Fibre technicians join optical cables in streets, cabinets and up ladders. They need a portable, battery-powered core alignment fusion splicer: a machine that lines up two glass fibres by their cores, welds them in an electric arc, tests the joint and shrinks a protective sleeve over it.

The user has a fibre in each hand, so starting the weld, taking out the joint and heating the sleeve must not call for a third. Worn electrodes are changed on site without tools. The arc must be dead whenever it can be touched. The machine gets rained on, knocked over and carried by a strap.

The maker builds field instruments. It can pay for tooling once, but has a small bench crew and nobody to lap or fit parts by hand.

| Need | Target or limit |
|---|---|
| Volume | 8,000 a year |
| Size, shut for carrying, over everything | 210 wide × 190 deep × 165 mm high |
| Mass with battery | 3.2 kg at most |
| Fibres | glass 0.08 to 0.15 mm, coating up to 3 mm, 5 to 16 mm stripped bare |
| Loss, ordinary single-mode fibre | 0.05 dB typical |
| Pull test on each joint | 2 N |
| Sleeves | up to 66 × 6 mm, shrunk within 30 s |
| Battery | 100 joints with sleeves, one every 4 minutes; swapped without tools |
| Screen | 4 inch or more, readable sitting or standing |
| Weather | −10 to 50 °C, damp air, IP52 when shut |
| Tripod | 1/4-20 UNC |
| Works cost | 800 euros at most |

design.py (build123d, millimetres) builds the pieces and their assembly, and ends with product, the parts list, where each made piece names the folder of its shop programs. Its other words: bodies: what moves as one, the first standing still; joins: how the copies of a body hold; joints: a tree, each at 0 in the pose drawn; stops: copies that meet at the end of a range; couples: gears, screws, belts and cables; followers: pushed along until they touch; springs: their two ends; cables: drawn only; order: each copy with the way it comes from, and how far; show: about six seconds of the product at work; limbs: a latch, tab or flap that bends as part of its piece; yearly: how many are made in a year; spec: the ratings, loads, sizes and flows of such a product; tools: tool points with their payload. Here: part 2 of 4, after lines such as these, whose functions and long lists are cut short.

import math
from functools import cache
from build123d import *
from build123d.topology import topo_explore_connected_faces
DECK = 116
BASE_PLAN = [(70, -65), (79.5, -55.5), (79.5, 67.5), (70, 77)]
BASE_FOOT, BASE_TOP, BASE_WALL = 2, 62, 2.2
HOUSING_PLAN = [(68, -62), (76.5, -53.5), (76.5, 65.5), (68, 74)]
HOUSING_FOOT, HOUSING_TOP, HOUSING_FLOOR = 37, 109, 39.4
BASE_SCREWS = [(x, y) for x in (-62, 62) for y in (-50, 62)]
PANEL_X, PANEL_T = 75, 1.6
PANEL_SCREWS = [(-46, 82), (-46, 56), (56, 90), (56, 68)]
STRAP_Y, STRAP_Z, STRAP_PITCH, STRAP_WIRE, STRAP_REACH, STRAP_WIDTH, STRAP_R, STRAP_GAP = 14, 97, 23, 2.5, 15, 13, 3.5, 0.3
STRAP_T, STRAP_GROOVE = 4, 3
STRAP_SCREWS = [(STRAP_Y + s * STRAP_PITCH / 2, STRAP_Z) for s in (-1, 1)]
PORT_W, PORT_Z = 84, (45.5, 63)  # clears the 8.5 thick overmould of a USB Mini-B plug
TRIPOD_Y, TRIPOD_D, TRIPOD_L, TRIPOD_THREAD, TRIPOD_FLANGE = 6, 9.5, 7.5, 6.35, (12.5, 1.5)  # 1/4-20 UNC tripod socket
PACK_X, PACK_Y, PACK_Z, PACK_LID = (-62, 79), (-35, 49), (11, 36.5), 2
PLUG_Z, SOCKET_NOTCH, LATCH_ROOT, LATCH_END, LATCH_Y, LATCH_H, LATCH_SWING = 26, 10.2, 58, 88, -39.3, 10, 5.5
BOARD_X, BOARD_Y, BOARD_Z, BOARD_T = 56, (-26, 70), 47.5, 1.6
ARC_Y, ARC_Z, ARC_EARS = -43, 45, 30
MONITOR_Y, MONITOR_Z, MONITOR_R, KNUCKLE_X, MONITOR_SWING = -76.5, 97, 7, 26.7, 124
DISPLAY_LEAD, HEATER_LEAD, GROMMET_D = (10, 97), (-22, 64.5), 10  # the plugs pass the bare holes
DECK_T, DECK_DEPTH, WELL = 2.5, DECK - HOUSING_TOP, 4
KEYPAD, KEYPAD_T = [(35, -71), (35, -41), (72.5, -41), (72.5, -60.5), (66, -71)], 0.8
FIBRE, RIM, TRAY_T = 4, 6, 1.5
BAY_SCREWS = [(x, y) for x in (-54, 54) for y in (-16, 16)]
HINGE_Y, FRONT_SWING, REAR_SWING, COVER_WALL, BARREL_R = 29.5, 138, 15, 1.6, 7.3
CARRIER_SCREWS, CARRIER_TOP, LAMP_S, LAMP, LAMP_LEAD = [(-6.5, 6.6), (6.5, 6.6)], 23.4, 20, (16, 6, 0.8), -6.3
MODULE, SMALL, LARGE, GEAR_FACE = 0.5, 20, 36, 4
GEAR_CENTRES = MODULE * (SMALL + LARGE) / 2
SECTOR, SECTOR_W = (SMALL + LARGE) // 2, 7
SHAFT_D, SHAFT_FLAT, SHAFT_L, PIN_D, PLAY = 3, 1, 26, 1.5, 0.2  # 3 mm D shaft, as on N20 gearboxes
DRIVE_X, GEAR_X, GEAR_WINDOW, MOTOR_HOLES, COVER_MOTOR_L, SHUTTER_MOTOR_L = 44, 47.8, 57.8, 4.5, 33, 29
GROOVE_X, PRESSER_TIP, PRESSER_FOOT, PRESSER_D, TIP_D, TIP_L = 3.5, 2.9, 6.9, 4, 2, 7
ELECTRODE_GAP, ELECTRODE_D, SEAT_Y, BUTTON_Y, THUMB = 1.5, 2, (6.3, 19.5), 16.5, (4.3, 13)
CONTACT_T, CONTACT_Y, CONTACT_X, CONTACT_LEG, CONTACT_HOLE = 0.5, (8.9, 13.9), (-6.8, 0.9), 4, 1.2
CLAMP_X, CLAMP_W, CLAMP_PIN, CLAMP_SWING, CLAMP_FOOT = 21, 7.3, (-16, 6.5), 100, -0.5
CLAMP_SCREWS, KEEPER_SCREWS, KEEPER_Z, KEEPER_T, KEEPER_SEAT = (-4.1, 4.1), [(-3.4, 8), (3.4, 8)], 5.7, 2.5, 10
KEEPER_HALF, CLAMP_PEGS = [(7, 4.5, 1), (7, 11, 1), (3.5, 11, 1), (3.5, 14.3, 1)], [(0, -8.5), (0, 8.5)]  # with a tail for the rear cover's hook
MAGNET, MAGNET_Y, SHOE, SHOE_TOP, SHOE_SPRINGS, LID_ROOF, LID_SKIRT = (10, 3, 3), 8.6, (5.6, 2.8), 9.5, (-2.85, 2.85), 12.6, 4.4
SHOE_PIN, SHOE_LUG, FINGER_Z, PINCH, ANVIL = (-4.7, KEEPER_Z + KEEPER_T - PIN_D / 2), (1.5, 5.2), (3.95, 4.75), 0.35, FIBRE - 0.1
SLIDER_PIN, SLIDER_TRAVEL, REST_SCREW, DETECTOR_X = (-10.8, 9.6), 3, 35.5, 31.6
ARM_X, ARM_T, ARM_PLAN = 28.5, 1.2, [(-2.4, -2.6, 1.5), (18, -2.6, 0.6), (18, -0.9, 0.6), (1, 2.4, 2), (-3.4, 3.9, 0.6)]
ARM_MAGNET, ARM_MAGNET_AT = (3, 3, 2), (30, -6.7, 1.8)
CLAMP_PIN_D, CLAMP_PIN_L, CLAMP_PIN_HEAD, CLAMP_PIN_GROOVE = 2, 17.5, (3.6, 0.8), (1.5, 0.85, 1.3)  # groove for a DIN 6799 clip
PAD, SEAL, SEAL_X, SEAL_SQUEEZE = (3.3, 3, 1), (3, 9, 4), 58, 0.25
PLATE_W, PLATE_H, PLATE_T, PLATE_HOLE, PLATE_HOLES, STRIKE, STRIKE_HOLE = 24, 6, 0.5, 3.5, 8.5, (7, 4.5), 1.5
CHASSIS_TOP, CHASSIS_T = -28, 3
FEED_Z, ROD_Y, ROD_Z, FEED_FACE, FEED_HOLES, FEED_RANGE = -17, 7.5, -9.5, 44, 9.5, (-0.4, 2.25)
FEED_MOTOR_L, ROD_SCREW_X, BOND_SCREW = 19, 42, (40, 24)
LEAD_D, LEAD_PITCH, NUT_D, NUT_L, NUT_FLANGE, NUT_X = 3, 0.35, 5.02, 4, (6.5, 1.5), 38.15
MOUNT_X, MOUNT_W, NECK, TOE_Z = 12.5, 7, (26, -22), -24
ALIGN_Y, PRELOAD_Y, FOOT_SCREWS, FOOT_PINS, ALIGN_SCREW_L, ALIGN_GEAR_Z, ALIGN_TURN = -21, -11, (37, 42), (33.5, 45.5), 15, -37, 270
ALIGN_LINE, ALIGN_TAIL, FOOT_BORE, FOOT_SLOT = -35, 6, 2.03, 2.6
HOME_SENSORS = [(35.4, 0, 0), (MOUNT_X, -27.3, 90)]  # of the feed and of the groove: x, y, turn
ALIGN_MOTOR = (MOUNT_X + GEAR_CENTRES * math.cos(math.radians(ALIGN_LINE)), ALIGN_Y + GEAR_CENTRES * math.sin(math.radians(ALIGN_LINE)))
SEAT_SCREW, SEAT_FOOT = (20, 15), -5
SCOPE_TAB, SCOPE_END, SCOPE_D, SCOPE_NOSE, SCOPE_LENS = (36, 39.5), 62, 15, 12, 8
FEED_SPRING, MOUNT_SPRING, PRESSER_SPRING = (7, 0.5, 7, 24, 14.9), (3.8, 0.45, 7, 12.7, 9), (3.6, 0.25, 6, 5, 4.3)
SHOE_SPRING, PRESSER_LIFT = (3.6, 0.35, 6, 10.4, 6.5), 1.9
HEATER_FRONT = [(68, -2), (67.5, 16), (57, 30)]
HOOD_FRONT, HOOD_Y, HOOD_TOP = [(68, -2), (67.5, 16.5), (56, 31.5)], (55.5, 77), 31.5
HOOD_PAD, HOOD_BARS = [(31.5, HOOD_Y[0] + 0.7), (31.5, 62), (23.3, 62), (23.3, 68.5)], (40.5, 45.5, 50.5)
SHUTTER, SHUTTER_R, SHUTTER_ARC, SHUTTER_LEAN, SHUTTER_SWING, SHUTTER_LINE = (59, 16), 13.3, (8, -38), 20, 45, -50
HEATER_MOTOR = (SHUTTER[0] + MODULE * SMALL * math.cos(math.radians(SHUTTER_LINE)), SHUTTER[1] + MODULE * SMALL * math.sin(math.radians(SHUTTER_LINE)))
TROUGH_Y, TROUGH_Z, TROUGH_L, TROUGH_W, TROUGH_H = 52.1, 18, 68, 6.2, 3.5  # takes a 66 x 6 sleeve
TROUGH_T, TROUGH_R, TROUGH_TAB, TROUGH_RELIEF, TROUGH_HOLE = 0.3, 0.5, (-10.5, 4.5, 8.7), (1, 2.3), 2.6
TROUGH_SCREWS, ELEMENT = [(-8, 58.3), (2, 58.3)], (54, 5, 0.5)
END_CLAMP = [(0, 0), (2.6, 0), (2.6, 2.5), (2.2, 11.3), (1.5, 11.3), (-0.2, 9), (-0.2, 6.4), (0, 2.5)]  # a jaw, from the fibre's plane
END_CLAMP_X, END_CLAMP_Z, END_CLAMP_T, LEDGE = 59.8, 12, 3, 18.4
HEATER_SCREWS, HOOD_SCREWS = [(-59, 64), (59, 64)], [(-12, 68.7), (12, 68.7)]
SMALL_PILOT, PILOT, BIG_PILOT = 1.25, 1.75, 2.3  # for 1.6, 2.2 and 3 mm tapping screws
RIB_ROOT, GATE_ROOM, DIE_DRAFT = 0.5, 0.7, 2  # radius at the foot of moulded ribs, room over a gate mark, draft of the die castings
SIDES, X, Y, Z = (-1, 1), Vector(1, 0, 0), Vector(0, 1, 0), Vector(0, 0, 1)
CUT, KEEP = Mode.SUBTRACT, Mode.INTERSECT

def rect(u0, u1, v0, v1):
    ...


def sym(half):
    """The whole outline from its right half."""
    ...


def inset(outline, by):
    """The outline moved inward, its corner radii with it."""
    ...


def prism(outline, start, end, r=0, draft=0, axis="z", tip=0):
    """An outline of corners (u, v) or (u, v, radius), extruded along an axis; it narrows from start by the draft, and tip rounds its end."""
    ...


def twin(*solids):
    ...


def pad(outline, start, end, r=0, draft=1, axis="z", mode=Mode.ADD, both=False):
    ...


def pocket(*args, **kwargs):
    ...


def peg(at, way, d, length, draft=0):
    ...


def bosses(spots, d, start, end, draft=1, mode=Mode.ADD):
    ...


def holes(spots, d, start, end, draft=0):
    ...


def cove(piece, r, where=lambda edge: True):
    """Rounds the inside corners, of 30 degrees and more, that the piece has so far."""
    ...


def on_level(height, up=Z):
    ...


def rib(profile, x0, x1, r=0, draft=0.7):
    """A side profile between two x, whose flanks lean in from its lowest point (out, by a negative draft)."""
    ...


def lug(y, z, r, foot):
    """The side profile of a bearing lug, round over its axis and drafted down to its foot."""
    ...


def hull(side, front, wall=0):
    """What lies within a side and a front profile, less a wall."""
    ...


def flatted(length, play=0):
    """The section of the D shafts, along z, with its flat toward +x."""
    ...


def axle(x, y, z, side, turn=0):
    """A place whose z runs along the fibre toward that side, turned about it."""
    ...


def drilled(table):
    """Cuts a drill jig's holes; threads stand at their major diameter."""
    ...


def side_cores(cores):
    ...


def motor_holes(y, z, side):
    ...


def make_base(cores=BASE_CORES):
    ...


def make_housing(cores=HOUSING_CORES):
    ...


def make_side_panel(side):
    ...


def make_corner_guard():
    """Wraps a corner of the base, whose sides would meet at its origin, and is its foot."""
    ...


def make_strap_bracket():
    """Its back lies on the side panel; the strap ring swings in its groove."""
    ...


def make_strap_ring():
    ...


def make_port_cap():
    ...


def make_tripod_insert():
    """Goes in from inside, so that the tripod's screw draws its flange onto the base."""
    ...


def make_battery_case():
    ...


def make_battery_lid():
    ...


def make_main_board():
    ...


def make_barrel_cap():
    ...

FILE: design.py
def make_strike():
    with BuildPart() as strike:
        pad(rect(-STRIKE[0] / 2, STRIKE[0] / 2, -STRIKE[1] / 2, STRIKE[1] / 2), 0, PLATE_T, r=0.5, draft=0)
        holes([(0, 0)], STRIKE_HOLE, 0, PLATE_T)
    return strike.part


CARRIER_CORES = {"+X": [peg((-5, -HINGE_Y, RIM), X, PIN_D + 0.05, 50)]}

def make_carrier(cores=CARRIER_CORES):
    under, over = FIBRE + LAMP_S * math.sqrt(2), FIBRE + (LAMP_S + 1.5) * math.sqrt(2)
    flat = CARRIER_TOP - 1.5
    roof = [(-24.3, under - 24.3), (flat - under, flat), (under - flat, flat), (16.45, under - 16.45), (17.5, over - 17.5), (over - CARRIER_TOP, CARRIER_TOP), (CARRIER_TOP - over, CARRIER_TOP), (-25.35, over - 25.35)]
    with BuildPart() as carrier:
        add(rib([roof[0], (-18.5, 13.5), (16, 14.5), *roof[3:]], -10.6, 10.6))
        add(rib([(-26, 5), (18, 5), (18, under - 18), *roof[2:0:-1], (-26, under - 26)], -9.4, 9.4), mode=CUT)
        add(rib([(-HINGE_Y, RIM), (-25.5, RIM + 0.3), (-23.5, 9.5), (-25, 9.3), (-HINGE_Y, RIM + 2.5)], -4, 4))
        pad(rect(-10.5, 10.5, -23.5, -22.3), 10.4, RIM + 0.2, draft=0.6)  # shuts the notch in the cover
        add(peg((-4.2, -HINGE_Y, RIM), X, 6, 8.4))
        bosses([(0, -HINGE_Y)], 4.4, RIM, RIM - 3.95)
        holes([(0, -HINGE_Y)], SMALL_PILOT, RIM - 3.95, RIM)
        pad(rect(-7, 7, -3.5, 3.5), flat, 14, r=3.4)
        holes([(s * GROOVE_X, 0) for s in SIDES], PRESSER_D + 0.35, CARRIER_TOP, 14, 0.55)
        holes(CARRIER_SCREWS, 2.5, flat, CARRIER_TOP)
        side_cores(cores)
    return carrier.part


PRESSER_STEPS = [(d, CARRIER_TOP - PRESSER_FOOT + over) for d, over in ((PRESSER_D, 0), (6, 1.2), (2.8, 2.4))]
PRESSER_CORES = {"-Z": [peg((0, 0, PRESSER_TIP + TIP_L - PRESSER_FOOT), -Z, TIP_D + 0.04, 40)]}


def stepped(steps):
    """A turned piece from z = 0: each diameter, and the height where it ends."""
    with BuildPart() as piece:
        for (d, top), low in zip(steps, [0] + [top for _, top in steps]):
            bosses([(0, 0)], d, low, top, 0)
    return piece.part


def make_presser(cores=PRESSER_CORES):
    """Carries the ceramic tip that bears on the glass."""
    with BuildPart() as presser:
        add(stepped(PRESSER_STEPS))
        side_cores(cores)
    return presser.part


def make_lamp_board():
    with BuildPart() as board:
        Box(*LAMP, align=(Align.CENTER, Align.CENTER, Align.MIN))
    return board.part


def make_hinge_shaft():
    with BuildPart() as shaft:
        Cylinder(SHAFT_D / 2, SHAFT_L, align=(Align.CENTER, Align.CENTER, Align.MIN))
        chamfer(shaft.edges().filter_by(GeomType.CIRCLE), 0.2)
        pocket(rect(SHAFT_FLAT, 2, -2, 2), 0, SHAFT_L, draft=0)
    return shaft.part


def make_gear(teeth):
    """Involute, 20 degrees, with 0.08 of backlash a wheel."""
    pitch = MODULE * teeth / 2
    base, root, tip = pitch * math.cos(math.radians(20)), pitch - 1.25 * MODULE, pitch + MODULE
    involute = lambda r: math.tan(a := math.acos(min(base / r, 1))) - a
    half = lambda r: (math.pi * MODULE / 2 - 0.08) / (2 * pitch) + involute(pitch) - involute(r)
    radii = [root + (tip - root) * k / 4 for k in range(5)]
    polar = lambda r, a: Vector(r * math.cos(a), r * math.sin(a))
    flanks = [[polar(r, 2 * math.pi * k / teeth + s * half(r)) for r in radii[::-s]] for k in range(teeth) for s in SIDES]
    with BuildPart() as gear:
        with BuildSketch():
            with BuildLine():
                for flank, following in zip(flanks, flanks[1:] + flanks[:1]):
                    Spline(flank)
                    Line(flank[-1], following[0])
            make_face()
        extrude(amount=GEAR_FACE)
        add(flatted(GEAR_FACE, -0.03), mode=CUT)
    return gear.part


def make_sector_gear():
    """Five teeth, opposite the flat. Two of these give the rear cover the motor's whole torque, to lift both clamp lids."""
    wheel, w = make_gear(SECTOR), SECTOR_W / 2
    with BuildPart() as sector:
        add(wheel)
        pad([(-GEAR_CENTRES, -w), (w, -w, w - 0.5), (w, w, w - 0.5), (-GEAR_CENTRES, w)], 0, GEAR_FACE, draft=0, mode=KEEP)
    return sector.part


def torsion_spring(sizes, legs):
    """Along x; each leg has a heading from +y and a length. The coils are drawn as a plain ring."""
    wire, r, turns, pitch = sizes
    length = turns * pitch
    with BuildPart() as spring:
        add(peg((-(length + wire) / 2, 0, 0), X, 2 * r + wire + 0.02, length + wire + 0.02))
        for s, (heading, reach) in zip((1, -1), legs):
            add(peg(X * (s * length / 2) + Y.rotate(Axis.X, heading + s * 90) * r, Y.rotate(Axis.X, heading), wire, reach))
        add(peg((-length, 0, 0), X, 2 * r - wire - 0.02, 2 * length), mode=CUT)
    return spring.part


def coil_spring(sizes):
    outer, wire, _, _, fitted = sizes
    with BuildPart() as spring:
        bosses([(0, 0)], outer, 0, fitted, 0)
        holes([(0, 0)], outer - 2 * wire, 0, fitted)
    return spring.part


# Chassis, feed and alignment: the right side, and the left turned half round

SCOPE_WAY = Vector(0, 1, -1).normalized()
half_turn = lambda v: (-v[0], -v[1], v[2])
DOWN, INWARD = (0, 0, -1), (-1, 0, 0)
CHASSIS_HOLES = [
    *(dict(at=(FEED_FACE, s * ROD_Y, ROD_Z), along=INWARD, d=3.9, depth=29, ream=4.03) for s in SIDES),
    *(dict(at=(ROD_SCREW_X, s * ROD_Y, SEAT_FOOT), along=DOWN, d=1.6, depth=5.3, tap=2) for s in SIDES),
    dict(at=(FEED_FACE, 0, FEED_Z), along=INWARD, d=5.2, depth=6),
    dict(at=(20.3, 0, FEED_Z), along=INWARD, d=2.1, depth=4.5),
    *(dict(at=(FEED_FACE, s * FEED_HOLES, FEED_Z), along=INWARD, d=1.6, depth=6, tap=2) for s in SIDES),
    *(dict(at=(MOUNT_X, y, CHASSIS_TOP), along=DOWN, d=1.6, depth=6, tap=2) for y in (PRELOAD_Y, *FOOT_SCREWS)),
    *(dict(at=(MOUNT_X, y, CHASSIS_TOP), along=DOWN, d=1.9, depth=6, ream=1.98) for y in FOOT_PINS),
    dict(at=(MOUNT_X, ALIGN_Y, CHASSIS_TOP), along=DOWN, d=4.8, depth=6, ream=5),
    *(dict(at=(ALIGN_MOTOR[0], ALIGN_MOTOR[1] + dy, CHASSIS_TOP), along=DOWN, d=d, depth=5) for dy, d in ((0, 4.1), (-MOTOR_HOLES, 1.8), (MOTOR_HOLES, 1.8))),
    *(dict(at=(SEAT_SCREW[0], s * SEAT_SCREW[1], SEAT_FOOT), along=DOWN, d=1.6, depth=7, tap=2, tap_depth=5.5) for s in SIDES),
    *(dict(at=(x, y, -DECK_T), along=DOWN, d=2.05, depth=9, tap=2.5, tap_depth=7) for x, y in BAY_SCREWS[2:]),
    dict(at=tuple(Z * FIBRE + SCOPE_WAY * SCOPE_TAB[0]), along=tuple(SCOPE_WAY), d=11.25, depth=9, tap=SCOPE_NOSE, pitch=0.75)]
CHASSIS_HOLES += [{**h, "at": half_turn(h["at"]), "along": half_turn(h["along"])} for h in CHASSIS_HOLES]
CHASSIS_HOLES += [dict(at=(*BOND_SCREW, CHASSIS_TOP), along=DOWN, d=1.6, depth=6, tap=2)]
CHASSIS_CORES = {way: [prism(rect(-12.1, 12.1, -26, 0), s * FEED_FACE, s * 100, axis="x")] for way, s in (("-X", -1), ("+X", 1))}

def make_chassis(cores=CHASSIS_CORES, table=CHASSIS_HOLES):
    low = CHASSIS_TOP - CHASSIS_T
    face, back = (FIBRE - s * math.sqrt(2) for s in SCOPE_TAB)
    with BuildPart() as chassis:
        pad(sym([(23, -49), (59, -21), (59, 21), (23, 49)]), low, CHASSIS_TOP, r=4, draft=DIE_DRAFT)
        for s in SIDES:  # a 45 degree wall for each microscope
            pocket(sym([(8.5, low), (8.6, CHASSIS_TOP)]), s * (low - back), s * 50, draft=0, axis="y")
            tab = [(low - face, low), (low - back, low), (35, back + 35), (32.5, face + 32.5)]
            add(prism([(s * y, z) for y, z in tab], -9, 9, axis="x") & prism(sym([(8.5, low), (8.6, CHASSIS_TOP), (8, -13)]), -40, 40, axis="y"))
        pad(rect(17, 20.5, -SEAT_SCREW[1], SEAT_SCREW[1]), CHASSIS_TOP, SEAT_FOOT, draft=1.5, both=True)
        bosses([(a * SEAT_SCREW[0], b * SEAT_SCREW[1]) for a in SIDES for b in SIDES], 6.4, CHASSIS_TOP, SEAT_FOOT, 1.5)
        pad([(FEED_FACE - 4, -17.5), (54, -17.5), (54, -14.2), (FEED_FACE + 0.8, -14.2), (FEED_FACE + 0.8, 14.2), (54, 14.2), (54, 17.5), (FEED_FACE - 4, 17.5)], CHASSIS_TOP, SEAT_FOOT, draft=1.5, both=True)
        bosses([(a * ROD_SCREW_X, b * ROD_Y) for a in SIDES for b in SIDES], 5.6, CHASSIS_TOP, SEAT_FOOT, 1.5)
        seat_r = FEED_SPRING[0] / 2 + 0.1  # a cradle for the end of the feed spring
        add(twin(prism(rect(19, 22.8, -6, 6), CHASSIS_TOP, FEED_Z + 2, draft=1.5) - prism(sym([(seat_r, FEED_Z - seat_r, seat_r - 0.1), (seat_r + 0.2, FEED_Z + 3)]), 18, 24, axis="x")))
        bosses(BAY_SCREWS, 6.8, CHASSIS_TOP, -DECK_T, 1.5)
        side_cores(cores)
        drilled(table)
    return chassis.part


CARRIAGE_HOLES = [
    dict(at=(NUT_X + 0.1, -ROD_Y, ROD_Z), along=INWARD, d=3.9, depth=19, ream=4.03),  # one rod guides
    dict(at=(NUT_X + 0.1, ROD_Y, ROD_Z), along=INWARD, d=3.9, depth=19, ream=4.06),  # the other only keeps it from turning
    *(dict(at=(CLAMP_X + x, y, CLAMP_FOOT), along=DOWN, d=1.9, depth=4.6, ream=2.05) for x, y in CLAMP_PEGS),
    dict(at=(NUT_X, 0, FEED_Z), along=INWARD, d=4.8, depth=6, ream=5),
    *(dict(at=(x, y, CLAMP_FOOT), along=DOWN, d=1.6, depth=5.6, tap=2) for x, y in [(REST_SCREW, 0), *((CLAMP_X, y) for y in CLAMP_SCREWS)])]


def make_carriage(table=CARRIAGE_HOLES):
    with BuildPart() as carriage:
        pad(rect(18.6, 40, -11.3, 11.3), CLAMP_FOOT, -3.6, r=1.5, draft=0.6)
        pad(rect(22.3, 25.6, -11, 11), -3, -13, r=1)
        pad(rect(NUT_X - 3.25, NUT_X + 0.15, -11, 11), -3, -22, r=1)
        pad(rect(HOME_SENSORS[0][0], NUT_X - 0.4, -1, 1), -22, -25.5)  # vane
        for s in SIDES:
            pocket([(s * 12, -13), (s * 4, -22), (s * 12, -23)], NUT_X - 5, NUT_X + 2, draft=0, axis="x")
        holes([(DETECTOR_X, 0)], 3.6, CLAMP_FOOT, -3.6)
        drilled(table)
    return carriage.part


def make_lead_nut():
    """Its flange bears on z = 0."""
    with BuildPart() as nut:
        bosses([(0, 0)], NUT_FLANGE[0], 0, NUT_FLANGE[1], 0)
        bosses([(0, 0)], NUT_D, 0, -NUT_L, 0)
        chamfer(nut.edges().sort_by(Axis.Z)[0], 0.2)
        Hole(LEAD_D / 2)
    return nut.part


def make_align_screw():
    """From its flatted tail up to the domed tip."""
    with BuildPart() as screw:
        bosses([(0, 0)], LEAD_D, 0, ALIGN_SCREW_L, 0)
        fillet(screw.edges().sort_by(Axis.Z)[-1], 1)
        pocket(rect(SHAFT_FLAT, 2, -2, 2), 0, ALIGN_TAIL, draft=0)
    return screw.part


MOUNT_CORES = {"+Z": [peg((MOUNT_X, y, z), Z, d, 80) for y, z, d in ((PRELOAD_Y, TOE_Z - 1, 3), *((y, CHASSIS_TOP - 1, 2.3) for y in FOOT_SCREWS), (FOOT_PINS[0], CHASSIS_TOP - 1, FOOT_BORE))]}
MOUNT_CORES["+Z"] += [Pos(MOUNT_X, FOOT_PINS[1], CHASSIS_TOP - 1) * extrude(SlotOverall(FOOT_SLOT, FOOT_BORE, rotation=90), 80)]  # the far dowel only sets the mount's heading


def make_flexure_mount(cores=MOUNT_CORES):
    x0, x1, top = MOUNT_X - MOUNT_W / 2, MOUNT_X + MOUNT_W / 2, TOE_Z + 4
    with BuildPart() as mount:
        foot = [(28.2, TOE_Z), (28.2, CHASSIS_TOP), (48, CHASSIS_TOP), (48, CHASSIS_TOP + 3), (31.5, CHASSIS_TOP + 3), (31.5, top)]
        pad([*foot, (22.5, top), (2.5, -1), (-2.5, -1), (-5.5, top, 1), (-24.5, top), (-24.5, TOE_Z)], x0, x1, draft=0.55, axis="x")
        pocket([(-2, top - 0.5), (18, top - 0.5), (0.3, -3.6)], x1, x0, r=1, draft=0.55, axis="x")
        add([peg((x1, NECK[0], NECK[1] + s * 2), -X, 2.6, MOUNT_W, 0.55) for s in SIDES], mode=CUT)  # the neck that bends
        pad(sym([(3.6, -4), (3.6, 0.3), (2.55, 0.3), (2.55, -1)]), x0, GROOVE_X - 1.5, draft=0.55, axis="x")  # seat of the V-groove
        pad(rect(HOME_SENSORS[1][1] - 1.5, -24, TOE_Z + 0.1, TOE_Z + 2.5), MOUNT_X - 0.6, MOUNT_X + 0.6, draft=0, axis="x")  # vane
        side_cores(cores)
    return mount.part


def make_scope_barrel():
    """From the tip of its threaded nose back to the camera."""
    nose, length = SCOPE_TAB[1] - SCOPE_TAB[0], SCOPE_END - SCOPE_TAB[0]
    with BuildPart() as barrel:
        bosses([(0, 0)], SCOPE_NOSE, -1.5, nose - 1.5, 0)
        bosses([(0, 0)], SCOPE_NOSE - 1.2, nose - 1.5, nose, 0)
        bosses([(0, 0)], SCOPE_D, nose, length, 0)
        holes([(0, 0)], SCOPE_LENS, -1.5, 5)
        holes([(0, 0)], SCOPE_LENS - 0.5, 5, length)
    return barrel.part


# Electrodes: the rear one, and the front turned half round

def make_electrode_seat():
    top = FIBRE - ELECTRODE_D / 2 - CONTACT_T
    with BuildPart() as seat:
        pad(rect(-9, 9, *SEAT_Y), 0.7, top, draft=0)
        add(twin(prism([(7, 0.7), (7.15, SEAT_FOOT), (23, SEAT_FOOT), (23, SEAT_FOOT + 2), (9.1, SEAT_FOOT + 2), (9, 0.7)], 12, 18.5, axis="y") & prism(rect(0, 30, 12, 18.5), 1, SEAT_FOOT, draft=1)))
        pad(rect(7.7, 9, *SEAT_Y), top, FIBRE + 1, draft=0)
        for y in (SEAT_Y[0], BUTTON_Y - 2):
            pad(rect(ELECTRODE_D / 2 + 0.02, 3, y, y + 2), top, FIBRE + 0.6, draft=0, both=True)
            pad(rect(-2, 2, y, y + 2), top, top + CONTACT_T - 0.2, draft=0)  # lower than the contact, which takes the clamping
        bosses([THUMB], 6.2, top, FIBRE, 0)
        bosses([THUMB], 6.2, 0.7, -1, 0)
        holes([THUMB], 3.5, FIBRE, 0)
        holes([THUMB], 2.7, 0, -1)
        pad(rect(-3, 3, BUTTON_Y + 2, SEAT_Y[1]), top, FIBRE - 0.3, draft=0)
        pocket(rect(-2.3, 2.3, BUTTON_Y, BUTTON_Y + 2.05), FIBRE, 1.7, draft=0)
        pocket(rect(CONTACT_X[0] - 0.1, CONTACT_X[0] + 1.3, CONTACT_Y[0] - 0.1, CONTACT_Y[1] + 0.1), top, 0.7, draft=0)
        pad(rect(CONTACT_X[0] + 1.3, CONTACT_X[0] + 2.3, CONTACT_Y[0] - 1, CONTACT_Y[1] + 1), 0.7, -2.2, draft=0)  # screens the microscope from the contact
        holes([(s * SEAT_SCREW[0], SEAT_SCREW[1]) for s in SIDES], 2.3, SEAT_FOOT, SEAT_FOOT + 2)
    return seat.part


def make_contact():
    """Lies under the electrode; its leg takes the high voltage lead."""
    t, (x0, x1) = CONTACT_T, CONTACT_X
    with BuildPart() as contact:
        pad([(x1, 0), (x1, t), (x0, t, 2 * t), (x0, -CONTACT_LEG), (x0 + t, -CONTACT_LEG), (x0 + t, 0, t)], *CONTACT_Y, draft=0, axis="y")
        add(peg((x0 - 1, sum(CONTACT_Y) / 2, CONTACT_HOLE - CONTACT_LEG), X, CONTACT_HOLE, 3), mode=CUT)
    return contact.part


def make_electrode_cover():
    low, (y0, y1) = FIBRE + ELECTRODE_D / 2, SEAT_Y
    plan = sym([(6.5, y0), (9, y0 + 2.5), (9, y1, 1.8)])
    with BuildPart() as cover:
        pad(plan, low, 10, draft=2)
        chamfer(cover.faces().sort_by(Axis.Z)[-1].edges(), 0.8)
        pocket(inset(plan, 1.3), low, 8.4, draft=2)
        pad(rect(-0.8, 0.8, y0 + 1, BUTTON_Y - 0.5), 8.4, low)
        bosses([THUMB], 5, 8.4, low + 0.3)
        holes([THUMB], 2.8, low, 10)
        pocket(rect(-2.3, 2.3, BUTTON_Y, 20), low, FIBRE + 2.2, draft=0)
    return cover.part


# Sheath clamps

CLAMP_CORES = {"+X": [peg((-8, *CLAMP_PIN), X, CLAMP_PIN_D + 0.05, 50)]}
LID_CORES = {"+X": [peg((-8, *CLAMP_PIN), X, CLAMP_PIN_D + PLAY, 50), *(peg((-8, *pin), X, PIN_D, 50) for pin in (SLIDER_PIN, SHOE_PIN))]}


def make_clamp_base(cores=CLAMP_CORES):
    with BuildPart() as base:
        pad(rect(-CLAMP_W, CLAMP_W, -20.5, 11), CLAMP_FOOT, TRAY_T, r=0.8, draft=0)
        pad(sym([(2, TRAY_T), (2, ANVIL), (0.15, ANVIL), (0, ANVIL - 0.15)]), -CLAMP_W, CLAMP_W, draft=0, axis="x")
        pad(sym([(1.6, ANVIL - 1), (1.6, ANVIL + 0.8), (0, ANVIL - 0.15)]), SHOE[0] + 0.3, CLAMP_W, draft=0, axis="x", both=True)  # forks centre any coating
        add(twin(rib(lug(*CLAMP_PIN, 2.4, TRAY_T), 5, CLAMP_W)))
        pad([(5.1, TRAY_T), (CLAMP_W - 0.1, TRAY_T), (CLAMP_W + 0.2, 1.7), (8.7, 1.7), (8.7, 2.8), (5.1, 2.8)], -19.7, -17.8, draft=0, axis="y", both=True)  # stop of the raised retention arm
        magnet = rect(-MAGNET[0] / 2, MAGNET[0] / 2, MAGNET_Y - MAGNET[1] / 2, MAGNET_Y + MAGNET[1] / 2)
        pad(inset(magnet, -0.9), TRAY_T, KEEPER_Z - 1, draft=0.6)
        pocket(inset(magnet, -0.1), KEEPER_Z - 1, KEEPER_Z - MAGNET[2], draft=0)
        bosses(CLAMP_PEGS, 2, CLAMP_FOOT, CLAMP_FOOT - 2, 0)
        holes([(0, y) for y in CLAMP_SCREWS], 2.3, CLAMP_FOOT, TRAY_T)
        side_cores(cores)
    return base.part


def make_fibre_guide():
    """Reaches in from the clamp base under the end of the coating; turned over for the other hand."""
    with BuildPart() as guide:
        pad([(5.1, -13.3), (7.3, -13.3), (7.3, -8.3), (11, -3.5), (11, 0), (10, 3), (8, 3), (8, -2.8), (5.1, -5.8)], 0, 2, r=0.4, draft=0)
    return guide.part


def make_clamp_lid(cores=LID_CORES):
    low = KEEPER_Z + KEEPER_T
    with BuildPart() as lid:
        pad(sym([(CLAMP_W, -6.5), (CLAMP_W, 8.5), (5.5, 10.8)]), low, 14, draft=2)
        pad(rect(-7.2, 7.2, -6.4, 4.3), low, LID_SKIRT, draft=0.6)  # guides the shoe
        for x, y in (SHOE, SHOE_LUG):
            pocket(rect(-x - 0.2, x + 0.2, -y - 0.2, y + 0.2), LID_SKIRT, LID_ROOF, draft=0.6)
        pocket(rect(-SHOE[0] - GATE_ROOM, SHOE[0] + GATE_ROOM, -1.4, 1.4), LID_SKIRT, LID_ROOF, draft=0.6)  # clears the shoe's gate mark
        pocket(rect(-8, 8, -1.8, 1.8), LID_SKIRT, 7.2, draft=0)
        pocket(rect(-2.3, 2.3, -7, -2), LID_SKIRT, SHOE_PIN[1], draft=0.6)  # passes the slider's finger
        pad(sym([(1.85, -6), (1.85, -6.47), (0, -6.97)]), low, 10.5, draft=0)  # the slider's tongue snaps over this
        add(rib([(9.2, 12), (10.6, 12), (15.4, 18.4), (14, 19.4), (9.4, 14)], -5, 5, draft=3) & prism(sym([(6, 8), (6, 11.8), (2.4, 15.3)]), 11, 20, draft=0.6))  # finger tab
        add(twin(rib([(-6, low), (-13, 4.2), (-18.3, 4.2), (-20.4, 10.2), (-14, 12), (-6.2, 13.9)], 2.9, 4.8)))
        pad(rect(1.6, 3.5, -14.8, -13.4), 9.1, 11, draft=0, both=True)  # the spring bears here
        pocket(rect(3.2, 6, -4.6, -3.2), 14, 13.5, draft=0, both=True)
        pocket(rect(1.2, 1.8, -4.5, -1.5), 14, 13.7, draft=0, both=True)  # index marks of the slider
        holes(KEEPER_SCREWS, 4.4, 19, KEEPER_SEAT, 0.6)
        holes(KEEPER_SCREWS, 2.3, low, KEEPER_SEAT)
        side_cores(cores)
    return lid.part


def make_clamp_shoe():
    """Carries the pads on two springs, for coatings up to 3 mm; it hangs level by two lugs, on the keeper and on a pin."""
    sole, cam = ANVIL + PAD[2], FINGER_Z[1] - PINCH
    with BuildPart() as shoe:
        pad(rect(-SHOE[0], SHOE[0], -SHOE[1], SHOE[1]), SHOE_TOP, sole, r=0.5, draft=0.6)
        pad(rect(-SHOE_LUG[0], SHOE_LUG[0], -SHOE_LUG[1], SHOE_LUG[1]), SHOE_TOP, SHOE_TOP - 1, draft=0)
        pocket(rect(-2.3, 2.3, -3, 3), sole, sole + 0.3, draft=0)
        pad([(-0.3, sole + 0.3), (1.3, cam), (2.3, cam), (2.3, sole + 0.3)], -0.8, 0.8, draft=0, axis="y")  # puts the springs' force on the slider's finger
        holes([(x, 0) for x in SHOE_SPRINGS], SHOE_SPRING[0] + 0.3, SHOE_TOP, LID_ROOF - SHOE_SPRING[4], 0.6)
    return shoe.part


def make_keeper():
    with BuildPart() as keeper:
        pad(sym(KEEPER_HALF), 0, KEEPER_T, draft=0)
        holes(KEEPER_SCREWS, 2, 0, KEEPER_T)
    return keeper.part


def make_slider():
    """Its finger floats beside the shoe's cam for tight fibre, and lies under it to pinch a loose tube."""
    cap = [(-14.5, 12.05), (-8, 13.7), (-8, 14.9), (-14.5, 13.25)]
    with BuildPart() as slider:
        pad([(-12.7, FINGER_Z[0]), (-11.7, FINGER_Z[0]), (-11.7, 7.6), (-8.85, 7.6), (-8.85, 14), (-12.7, 13)], -1.4, 1.4, draft=0, axis="x")
        pad(rect(-12, 1, *FINGER_Z), -0.5, 0.5, draft=0, axis="x")  # finger
        pad(rect(-1.4, 1.4, -7.85, -7.05), 8.5, 13.4, draft=0)  # sprung tongue, which holds either setting
        pad(rect(-1.4, 1.4, -9, -7.05), 13.4, 14.5, draft=0)
        pad(sym([(1.4, -7.05), (0, -6.55)]), 8.5, 9.5, draft=0)
        pad(sym([(2.8, -8.1), (0.5, -5)]), 14.15, 15.1, draft=0)
        for s in SIDES:
            pad(cap, 0, s * 3.3, draft=0.6, axis="x")
        pad([(-13, 13.4), (-9.3, 14.3), (-9.3, 15.3), (-13, 14.5)], -0.6, 0.6, draft=0, axis="x")  # ridge for a fingernail
        add(peg((-2, *SLIDER_PIN), X, PIN_D + PLAY, 4), mode=CUT)
    return slider.part


def make_retention_arm():
    """Steel, so that a magnet in the fibre rest holds it on the fibre until that is lifted out."""
    with BuildPart() as arm:
        pad(ARM_PLAN, 0, ARM_T, draft=0)
        holes([(0, 0)], CLAMP_PIN_D + 0.1, 0, ARM_T)
    return arm.part


def make_clamp_pin():
    groove, start, end = CLAMP_PIN_GROOVE
    with BuildPart() as pin:
        add(stepped([(CLAMP_PIN_D, start), (groove, end), (CLAMP_PIN_D, CLAMP_PIN_L), (CLAMP_PIN_HEAD[0], CLAMP_PIN_L + CLAMP_PIN_HEAD[1])]))
        chamfer(pin.edges().sort_by(Axis.Z)[0], 0.3)
    return pin.part


def make_fibre_rest():
    (x, y, z), (w, d, _) = ARM_MAGNET_AT, ARM_MAGNET
    ramp = [(ARM_X, CLAMP_FOOT), (45.3, CLAMP_FOOT), (47, 1), (54, 2), (54, 3.6), (50.5, 3.6), (42, 1), (ARM_X, 1)]
    with BuildPart() as rest:
        pad(ramp, -11.3, 11.3, draft=0, axis="y")
        for s in SIDES:
            pad(rect(51.5, 53.9, *sorted((s * 2, s * 9))), 3.6, 5.6, draft=8)
            pad(rect(30.5, 32.5, *sorted((s * 2.8, s * 4.8))), 1, 3.6, draft=0)
            pad([(32, 1), (42, 1), (50.5, 3.6), (32, 2.4)], s * 10.2, s * 11.3, draft=0, axis="y")
        pad(rect(ARM_X, ARM_X + ARM_T, -2, 2), 1, ANVIL, draft=0)  # anvil and magnet seat under the retention arm
        pad(rect(ARM_X, x + w / 2 + 1, y - d / 2 - 1, y + d / 2 + 1), 1, 3.2, draft=0)
        pocket(rect(ARM_X, x + w / 2 + 0.1, y - d / 2 - 0.1, y + d / 2 + 0.1), 3.2, z, draft=0)
        holes([(REST_SCREW, 0)], 2.3, CLAMP_FOOT, 1)
        bosses([(DETECTOR_X, 0)], 3.4, CLAMP_FOOT, -3.9, 0.6)  # locates the rest and sleeves the lead
        holes([(DETECTOR_X, 0)], 1.6, 1, -3.9, 1)
    return rest.part


def block(size, r=0):
    """A plain block that stands on z = 0."""
    with BuildPart() as piece:
        pad(rect(-size[0] / 2, size[0] / 2, -size[1] / 2, size[1] / 2), 0, size[2], r=r, draft=0)
    return piece.part


# Sleeve heater

HEATER_CORES = {way: [peg((s * (DRIVE_X - 1), *SHUTTER), X * s, SHAFT_D + PLAY, 70)] for way, s in (("-X", -1), ("+X", 1))}
HEATER_CORES["+X"] += motor_holes(*HEATER_MOTOR, 1)
HEATER_CORES["-Y"] = twin(*(prism(rect(x, x + 7, 26.4, 28.8), 41, 0, axis="y") for x in (39, 47)))  # cells in the front edge

def make_heater_base(cores=HEATER_CORES):
    outside, inside = (prism(inset(sym(HEATER_FRONT), wall), 30, 60, axis="y") for wall in (0, 2))
    with BuildPart() as base:
        add(outside & prism(rect(-70, 70, 40, 48), 0, 31, draft=0.7))
        add(inside & prism([(41.8, -1), (46.4, -1), (46.05, 29), (42.15, 29)], -70, 70, axis="x"), mode=CUT)
        cove(base, 0.9)
        pocket(sym([(65.5, -1), (65.1, 14), (55.5, 25.5)]), 39, 43, draft=0, axis="y")
        pad(sym([(64, 47), (64, 68), (57, 74.5)]), 0, 2, draft=0)
        cove(base, 1, on_level(2))
        pad([(63, 50.5), (74, 50.5), (72.2, 64), (68.5, 64), (68.5, 55.3), (63, 55.3)], 0, 1.5, draft=0, both=True)
        pocket([(38, -1), (46.4, -1), (46.4 - 0.35 * 13 / 30, 12), (38, 23)], 56, 70, draft=0, axis="x", both=True)
        add(twin(outside & prism(rect(56.6, 70, 47, 55.3), 0, LEDGE, draft=0.7)))  # the fibre lies on these, lower than the axis of any sleeve
        (x0, x1), (jaw, root) = (END_CLAMP_X + s * (END_CLAMP_T / 2 + 0.05) for s in SIDES), END_CLAMP[2]
        pad(rect(56.7, 63, 54, 56.2), 2, END_CLAMP_Z + root, draft=0.7, both=True)
        pocket(rect(58.6, 65.3, 48, 53.3), 0, END_CLAMP_Z - 1.6, draft=0.7, both=True)
        pocket(rect(63, 65.1, 48.2, 53.1), END_CLAMP_Z - 1.6, LEDGE - 2, draft=0.7, both=True)
        pocket(rect(x0 - 0.2, x1 + 0.2, 47.9, 57), LEDGE, END_CLAMP_Z + root, draft=0.7, both=True)  # wells of the jaws
        pocket(rect(x0, x1, TROUGH_Y - jaw - 0.03, TROUGH_Y + jaw + 0.03), END_CLAMP_Z + root, END_CLAMP_Z, draft=0, both=True)
        fin = [(46.5, 16), (38.5, 19), (38.6, 22), (40.6, 25.6), (41, 28.5), (46.5, 28.5)]
        add(twin(*(rib(fin, x, x + 1.2, draft=-0.7) for x in (13.5, 19, 24.5, 30, 35.5))))
        cove(base, RIB_ROOT, lambda edge: edge.center().Y < 47 and edge.bounding_box().size.Z > 10)
        add(rib([(32, 25.2), (32.1, 27.8), (37, 30), (41.5, 30), (41.5, 27.4), (37, 27.4)], -7.5, 7.5, draft=3))  # centring tab
        pocket(rect(-34, 34, 44.8, 49), 30, 29.5, draft=0)
        for x in (-11.5, 11.5, 37):
            pocket(rect(x - 0.5, x + 0.5, 39, 44.8), 30, 29.6, draft=0)
        pad(rect(25.6, 29, 47.3, 57), 2, TROUGH_Z, draft=0.7, both=True)  # the trough is screwed down at its middle, and its ends slide
        for x, y in TROUGH_SCREWS:
            pad(rect(x - 0.9, x + 0.9, 47.3, y), 2, TROUGH_Z, draft=0.7)
        bosses(TROUGH_SCREWS, 5, 2, TROUGH_Z, 0.6)
        holes(TROUGH_SCREWS, PILOT, TROUGH_Z, TROUGH_Z - 7, 0.5)
        pocket(inset(rect(-ELEMENT[0] / 2, ELEMENT[0] / 2, TROUGH_Y - ELEMENT[1] / 2, TROUGH_Y + ELEMENT[1] / 2), -0.15), TROUGH_Z, TROUGH_Z - ELEMENT[2], draft=0)
        pad(rect(DRIVE_X, DRIVE_X + 2, 55.5, 72), 2, SHUTTER[1] + 3.2, draft=0.55, both=True)
        pad(rect(-52.2, -50, 55.5, 62.5), 2, SHUTTER[1] + 3.2, draft=0.55)  # locates the shutter along its axis
        pad(rect(-34.9, -33.1, 57, 61), 2, SHUTTER[1] + 0.5, draft=0.55)  # keeps the idle shaft from working inward
        cove(base, RIB_ROOT, on_level(2))
        holes([HEATER_LEAD], GROMMET_D + 3.6, 0, 2)
        holes(HEATER_SCREWS + HOOD_SCREWS, 2.8, 0, 2)
        side_cores(cores)
    return base.part


def hood_form(wall, front):
    side = [(40, -4), (40, HOOD_TOP), (70.5, HOOD_TOP, 4), (80, 20), (80, -4)]
    plan = sym([(72, front), (72, 66 - 1.4 * wall), (59 - wall / 2, HOOD_Y[1] - wall, 8 - wall)])
    corner = Plane((55, 69.3, HOOD_TOP), z_dir=(0.45, 0.5, 0.75)).offset(-wall) * Box(90, 90, 30, align=(Align.CENTER, Align.CENTER, Align.MIN), mode=Mode.PRIVATE)
    return (hull(side, [(HOOD_FRONT[0][0], -4), HOOD_FRONT[1], (*HOOD_FRONT[2], 7)], wall) & prism(plan, 0, 35, draft=0.7)) - twin(corner)


def make_heater_hood():
    with BuildPart() as hood:
        add(hood_form(0, HOOD_Y[0]) - hood_form(1.6, 50))
        cove(hood, 0.8, lambda edge: edge.length > 12)
        pad(sym(HOOD_PAD), HOOD_TOP, HOOD_TOP + 1.5, draft=0)
        for x0, x1, y in ((0.5, 10, 67), (11, 21.5, 67), (22.5, 30, 60.7)):
            pocket(rect(x0, x1, HOOD_Y[0] + 1.8, y), HOOD_TOP + 1.5, HOOD_TOP + 0.3, draft=0, both=True)
        for x in HOOD_BARS:
            pad(rect(x - 1.2, x + 1.2, 60.2, 68.8), HOOD_TOP, HOOD_TOP + 1.5, r=1.1, draft=0, both=True)
        bosses(HOOD_SCREWS, 4.9, HOOD_TOP - 1.6, 2, 0.55)
        holes(HOOD_SCREWS, PILOT, 2, 12)
    return hood.part


def make_heater_trim():
    with BuildPart() as trim:
        add(hood_form(-1.5, HOOD_Y[0]) - Pos(0, 0, -0.1) * hood_form(-0.1, 50))
        pocket(rect(-80, 80, 50, 90), -1, 12, draft=0)
        cove(trim, 0.7)
        pocket(rect(55, 80, 50, 57.5), 0, 35, draft=0, both=True)
        pocket(sym([(36.5, 50), (36.5, 63.3), (24.3, 63.3), (24.3, 69.3)]), HOOD_TOP - 1, HOOD_TOP + 2, draft=0)
        for x in HOOD_BARS:
            pocket(rect(x - 1.5, x + 1.5, 59.9, 69.1), HOOD_TOP - 1, HOOD_TOP + 2, r=1.4, draft=0, both=True)
        skin = hood_form(-3, 50) - hood_form(-1.1, 45)
        add([prism(rect(s * 58.5, s * 66, y, y + 2.5), 15, 35) & skin for s in SIDES for y in (59, 65)], mode=CUT)
    return trim.part


SHUTTER_CORES = {way: [axle(s * 51, 0, 0, s, 90) * flatted(50, -0.04)] for way, s in (("-X", -1), ("+X", 1))}


def make_shutter(cores=SHUTTER_CORES):
    """The heater's clear lid, about its own axis; it rolls back under the hood."""
    with BuildPart() as shutter:
        add(peg((-54.5, 0, 0), X, 2 * SHUTTER_R, 109) - peg((-55, 0, 0), X, 2 * SHUTTER_R - 2.2, 110))
        pad([(0, 0), *((15 * math.tan(math.radians(a)), 15) for a in SHUTTER_ARC)], -55, 55, draft=0, axis="x", mode=KEEP)
        arm = prism([(-2.85, 0), (2.85, 0), (1.9, SHUTTER_R - 0.4), (-3.05, SHUTTER_R - 0.7)], 50, 56, axis="x") & prism([(52.3, 0), (54.9, 0), (54.7, 14), (52.1, 14)], -4, 4, axis="y")
        add(twin(arm, peg((52.35, 0, 0), X, 5.6, 3.9)))
        side_cores(cores)
    return shutter.part


def make_trough():
    """Thin sheet, so that it is hot within the cycle; the middle of its rear wall stays flat for the screws."""
    w, t, (x0, x1, reach), (relief, root) = TROUGH_W / 2, TROUGH_T, TROUGH_TAB, TROUGH_RELIEF
    with BuildPart() as trough:
        pad(sym([(w + t, 0, TROUGH_R + t), (w + t, TROUGH_H), (w, TROUGH_H), (w, t, TROUGH_R)]), -TROUGH_L / 2, TROUGH_L / 2, draft=0, axis="x")
        pocket(rect(x0 - relief, x1 + relief, root, reach), 0, TROUGH_H, draft=0)
        pad(rect(x0, x1, 0, reach), 0, t, r=1, draft=0)
        holes([(x, y - TROUGH_Y) for x, y in TROUGH_SCREWS], TROUGH_HOLE, 0, t)
    return trough.part


def make_end_clamp():
    with BuildPart() as clamp:
        pad(END_CLAMP, 0, END_CLAMP_T, draft=0)
    return clamp.part


# Bought parts

@cache
def screw(kind, d, length):
    head, high = {"ISO4762": (3.8, 2), "ISO7045": (2 * d, {1.6: 1.3, 2: 1.6, 2.5: 2.1}.get(d)), "TAPPING": (round(1.9 * d, 1), 0.83 * d)}[kind]
    with BuildPart() as part:
        bosses([(0, 0)], head, 0, high, 0)
        chamfer(part.edges().sort_by(Axis.Z)[-1], 0.15 if kind == "ISO4762" else 0.3 * d)
        point = 0.8 * d if kind == "TAPPING" else 0.12 * d
        bosses([(0, 0)], d, 0, point - length, 0)
        bosses([(0, 0)], d, point - length, -length, 27)
        with BuildSketch(Plane.XY.offset(high)):
            if kind == "ISO4762":
                RegularPolygon(0.87, 6)
            else:
                Rectangle(d, 0.25 * d)
                Rectangle(0.25 * d, d)
        extrude(amount=-0.6 * high, mode=CUT)
    return part.part


def set_screw(d, length):
    with BuildPart() as part:
        bosses([(0, 0)], d, 0, -length, 0)
        chamfer(part.edges().sort_by(Axis.Z)[0], 0.12 * d)
        with BuildSketch():
            RegularPolygon(0.26 * d, 6)
        extrude(amount=-0.6 * d, mode=CUT)
    return part.part


def make_e_clip():
    with BuildPart() as clip:
        add(ring(4, CLAMP_PIN_GROOVE[0], 0, 0.4))
        pocket(rect(0, 3, -0.64, 0.64), 0, 0.4, draft=0)
    return clip.part


def make_gear_clip():
    with BuildPart() as clip:
        add(ring(9.7, 6.4, 0, 0.25))
        bosses([(0, 0)], 6.8, 0.25, 1.3, 58)
        holes([(0, 0)], 6.4, 0, 1.1, 58)
        holes([(0, 0)], SHAFT_D, 0, 1.3)
    return clip.part


def make_home_sensor():
    with BuildPart() as sensor:
        add(block((4, 6.4, 5)))
        pocket(rect(-2, 2, -1.5, 1.5), 5, 1.5, draft=0)
    return sensor.part


def dowel(d, length):
    with BuildPart() as pin:
        bosses([(0, 0)], d, 0, length, 0)
        chamfer(pin.edges().filter_by(GeomType.CIRCLE), d / 10)
    return pin.part


def make_gear_motor(length):
    """N20 face: 12 x 10, two M1.6 holes 9 apart."""
    with BuildPart() as motor:
        pad(rect(-6, 6, -5, 5), 0, -9, draft=0)
        add(peg((0, 0, -9), -Z, 12, length - 9) & prism(rect(-6, 6, -5, 5), -9, -length))
        bosses([(0, 0)], 4, 0, 0.7, 0)
        holes([(s * MOTOR_HOLES, 0) for s in SIDES], 1.6, 0, -3)
        holes([(0, 0)], SHAFT_D + 0.06, 0.7, -4)
    return motor.part


def make_motor_shaft(length):
    with BuildPart() as shaft:
        bosses([(0, 0)], SHAFT_D, -3.9, length, 0)
        pocket(rect(SHAFT_FLAT, 2, -2, 2), 2, length, draft=0)
    return shaft.part


def make_feed_motor():
    with BuildPart() as motor:
        bosses([(0, 0)], 15, 0, FEED_MOTOR_L, 0)
        pad(rect(-12, 12, -3, 3), 0, 1, r=2.5, draft=0)
        bosses([(0, 0)], 5, 0, -1.5, 0)
        holes([(s * FEED_HOLES, 0) for s in SIDES], 2.3, 0, 1)
        holes([(0, 0)], 2.06, -1.5, 8)
    return motor.part


def make_objective():
    """The fixed half of the focus unit, from the shoulder of its M8 x 0.5 mount."""
    with BuildPart() as body:
        bosses([(0, 0)], 13, 0, -11, 0)
        bosses([(0, 0)], SCOPE_LENS, 0, 4, 0)
        holes([(0, 0)], 8.1, -11, -4)
        holes([(0, 0)], 5, -4, 4)
    return body.part


def make_v_groove():
    """At its outer end the V runs up to full height, and funnels the fibre in."""
    top, apex = FIBRE + 1.3, (0, FIBRE - 0.09)
    with BuildPart() as groove:
        pad(sym([(2.5, -1.05), (2.5, top), (1.9, top), (1.35, FIBRE), (0.09, FIBRE), apex]), -1.5, 1.25, draft=0, axis="x")
        pad(sym([(2.5, -1.05), (2.5, top), (1.39, top), apex]), 1.25, 1.45, draft=0, axis="x")  # ends short of a coating stripped 5 mm
    return groove.part


def make_electrode():
    """From its point."""
    length = BUTTON_Y - ELECTRODE_GAP / 2
    with BuildPart() as electrode:
        bosses([(0, 0)], ELECTRODE_D, 3.6, 0, 15)
        bosses([(0, 0)], ELECTRODE_D, 3.6, length, 0)
        bosses([(0, 0)], 4, length, length + 2, 0)
    return electrode.part


def make_thumbscrew():
    with BuildPart() as thumb:
        bosses([(0, 0)], 6, 0, 3.5, 0)
        fillet(thumb.edges().sort_by(Axis.Z)[-1], 0.8)
        with PolarLocations(3.1, 16):
            holes([(0, 0)], 0.6, 0, 3.5)
        bosses([(0, 0)], 2.5, 0, -10, 0)
    return thumb.part


def make_keypad(side):
    """Left: power, open, up and down. Right: heat, reset and set."""
    with BuildPart() as keypad:
        pad([(side * x, y) for x, y in inset(KEYPAD, 0.2)], -KEYPAD_T, 0, r=2.8, draft=0)
        if side < 0:
            bosses([(-62.5, -49.5)], 12, 0, 0.7, 30)
            holes([(-62.5, -49.5)], 9.6, 0.7, 0.2)
            bosses([(-62.5, -49.5)], 8, 0, 1, 20)
            pad(rect(-64, -54, -67, -58), 0, 1, r=1.5, draft=15)
            for y, s in ((-54.5, 1), (-59.5, -1)):
                pad([(-51, y), (-40, y), (-45.5, y + s * 9)], 0, 1, r=1.2, draft=15)
            holes([(-54, -46), (-51, -67)], 1.8, 0, -0.3)
        else:
            for key in (rect(39, 48.5, -53.5, -46.5), rect(53, 69, -52.5, -45.5), rect(47, 66, -67, -59)):
                pad(key, 0, 1, r=3.4, draft=15)
            holes([(42, -60)], 1.8, 0, -0.3)
    return keypad.part


def make_cell_pack():
    with BuildPart() as pack:
        add(block((132.5, 79, 20)))
        fillet(pack.edges(), 1.5)
    return pack.part


def make_battery_plug(socket):
    """Pointed blades find their sprung contacts through funnels."""
    blade = [(0, 1.1), (1, 0.65), (3.8, 0.65)] if socket else [(0, 0.35), (2.7, 0.35), (3.5, 0.1)]
    with BuildPart() as half:
        pad(rect(0, 4.5, -10, 10) if socket else rect(-5, 0, -10, 10), 0, 7, draft=0)
        for y in (-5, 0, 5):
            pad([(x, y + s * w) for s in SIDES for x, w in blade[::-s]], 1.2 - 0.7 * socket, 5.8 + 0.7 * socket, draft=0, mode=CUT if socket else Mode.ADD)
    return half.part


def make_arc_supply():
    with BuildPart() as supply:
        pad(rect(-25, 25, -12, 12), -4, 13, r=2, draft=0)
        pad(rect(-ARC_EARS - 4, ARC_EARS + 4, -4, 4), 0, 2, r=3, draft=0)
        holes([(s * ARC_EARS, 0) for s in SIDES], 2.5, 0, 2)
    return supply.part


def make_torque_hinge():
    with BuildPart() as hinge:
        bosses([(0, 0)], 10, 0, 37.6, 0)
        bosses([(0, 0)], 2 * MONITOR_R, 37.6, 39.8, 20)
        holes([(0, 0)], 5, 0, 10)
    return hinge.part


def make_torque_shaft():
    with BuildPart() as shaft:
        bosses([(0, 0)], 5, -12, 10, 0)
        pocket(rect(2, 3, -3, 3), -12, -0.3, draft=0, both=True)
    return shaft.part


def make_grommet(panel):
    with BuildPart() as grommet:
        bosses([(0, 0)], GROMMET_D + 2.4, 1.5, -panel - 1.5, 0)
        add(peg((0, 0, 0), -Z, 2 * GROMMET_D, panel) - peg((0, 0, 0), -Z, GROMMET_D, panel), mode=CUT)
        holes([(0, 0)], 4, 1.5, -panel - 1.5)
    return grommet.part


def make_interlock():
    """From the face that its plunger leaves by."""
    with BuildPart() as switch:
        pad(rect(-3.8, 1.9, -1.2, 1.2), 0, -4, draft=0)
        holes([(0, 0)], 1.3, 0, -3.5)
    return switch.part


def ring(outer, inner, start, end):
    with BuildPart() as piece:
        bosses([(0, 0)], outer, start, end, 0)
        holes([(0, 0)], inner, start, end)
    return piece.part


# Places

TOP = Pos(0, 0, DECK)
HALVES = [TOP * Rot(0, 0, 180), TOP]  # left and right, or front and rear
MONITOR = Pos(0, MONITOR_Y, MONITOR_Z)
FRONT = TOP * Pos(0, -HINGE_Y, RIM) * Rot(FRONT_SWING, 0, 0) * Pos(0, HINGE_Y, -RIM)
CLAMPS = [TOP * Pos(s * CLAMP_X, 0, 0) for s in SIDES]
SCOPES = [half * Location(Plane(Z * FIBRE, X, SCOPE_WAY)) for half in HALVES]
LAMPS = [FRONT * Pos(0, 0, FIBRE) * Rot(s * -45, 0, 0) * Pos(0, 0, LAMP_S) * Rot(180, 0, 0) for s in SIDES]
CORNERS = [Pos(s * BASE_PLAN[1][0], y, 0) * Rot(0, 0, turn) for s, y, turn in ((1, BASE_PLAN[3][1], 0), (-1, BASE_PLAN[3][1], 90), (-1, BASE_PLAN[0][1], 180), (1, BASE_PLAN[0][1], 270))]
STRAPS = [axle(s * (PANEL_X + PANEL_T), STRAP_Y, STRAP_Z, s, 90 - 90 * s) for s in SIDES]
SENSORS = [half * Pos(x, y, CHASSIS_TOP) * Rot(0, 0, turn) for half in HALVES for x, y, turn in HOME_SENSORS]


def seat(x, y, z, out=Z):
    """The place of a screw's head, or of anything else that points out of a face."""
    return Location(Plane((x, y, z), z_dir=out))


def meshed(turn, line, teeth, mate):
    """The turn at which a gear meshes with one that stands at turn; line points from that one to it."""
    return line + 180 + 180 / mate - (turn - line) * teeth / mate


# The drives of the front cover, the rear cover and the shutter: side, shaft, motor, the turn of each, and the shaft's turns to one of the motor
DRIVES = [(side, shaft, motor, turn, meshed(turn, line, driven, teeth), teeth / driven) for side, shaft, motor, turn, line, driven, teeth in (
    (-1, (-HINGE_Y, RIM), (-HINGE_Y, RIM - GEAR_CENTRES), FRONT_SWING - 90, -90, SMALL, LARGE),
    (1, (HINGE_Y, RIM), (HINGE_Y, RIM - GEAR_CENTRES), 90, -90, SECTOR, SECTOR),
    (1, SHUTTER, HEATER_MOTOR, 90 + SHUTTER_LEAN, SHUTTER_LINE, SMALL, SMALL))]
ALIGN_AT = Pos(*ALIGN_MOTOR, CHASSIS_TOP)
ALIGN_PHASE = meshed(0, ALIGN_LINE, LARGE, SMALL)

if __name__ == "__main__":
    small, large, sector, hinge_shaft, lead_nut, clip = make_gear(SMALL), make_gear(LARGE), make_sector_gear(), make_hinge_shaft(), make_lead_nut(), make_gear_clip()
    guard, bracket, loop, barrel_cap, carriage = make_corner_guard(), make_strap_bracket(), make_strap_ring(), make_barrel_cap(), make_carriage()
    mount, electrode_seat, electrode_cover, clamp_base, clamp_lid = make_flexure_mount(), make_electrode_seat(), make_electrode_cover(), make_clamp_base(), make_clamp_lid()
    assembly = Compound(children=[
        Location() * make_base(),  # Base-1
        Location() * make_housing(),  # Housing-1
        *[place * guard for place in CORNERS],  # Corner guard
        Pos(0, TRIPOD_Y, BASE_FOOT) * make_tripod_insert(),  # Tripod insert-1
        *[seat(x, y, HOUSING_FOOT - 2.5, -Z) * screw("TAPPING", 2.9, 9.5) for x, y in BASE_SCREWS],  # Base screw
        Pos(-PANEL_X, 0, 0) * make_side_panel(-1),  # Left panel-1
        Pos(PANEL_X, 0, 0) * make_side_panel(1),  # Right panel-1
        *[seat(s * (PANEL_X + PANEL_T), y, z, X * s) * screw("TAPPING", 3, 8) for s in SIDES for y, z in PANEL_SCREWS],  # Panel screw
        *[place * bracket for place in STRAPS],  # Strap bracket

        *[place * Pos(0, 0, STRAP_GROOVE / 2) * Rot(90, 0, 0) * loop for place in STRAPS],  # Strap ring
        *[seat(s * (PANEL_X + PANEL_T + STRAP_T), y, z, X * s) * screw("TAPPING", 3, 12) for s in SIDES for y, z in STRAP_SCREWS],  # Strap screw
        Pos(0, HOUSING_PLAN[3][1] - 0.53, sum(PORT_Z) / 2) * Rot(-90, 0, 0) * make_port_cap(),  # Port cap-1
        Location() * make_battery_case(),  # Battery case-1
        Location() * make_battery_lid(),  # Battery lid-1
        Pos(10.5, sum(PACK_Y) / 2, PACK_Z[0] + 1.8) * make_cell_pack(),  # Cell pack-1
        Pos(PACK_X[0], TRIPOD_Y, PLUG_Z) * make_battery_plug(True),  # Battery socket-1
        Pos(PACK_X[0] - 0.1, TRIPOD_Y, PLUG_Z) * make_battery_plug(False),  # Battery plug-1
        Pos(0, 0, BOARD_Z) * make_main_board(),  # Main board-1
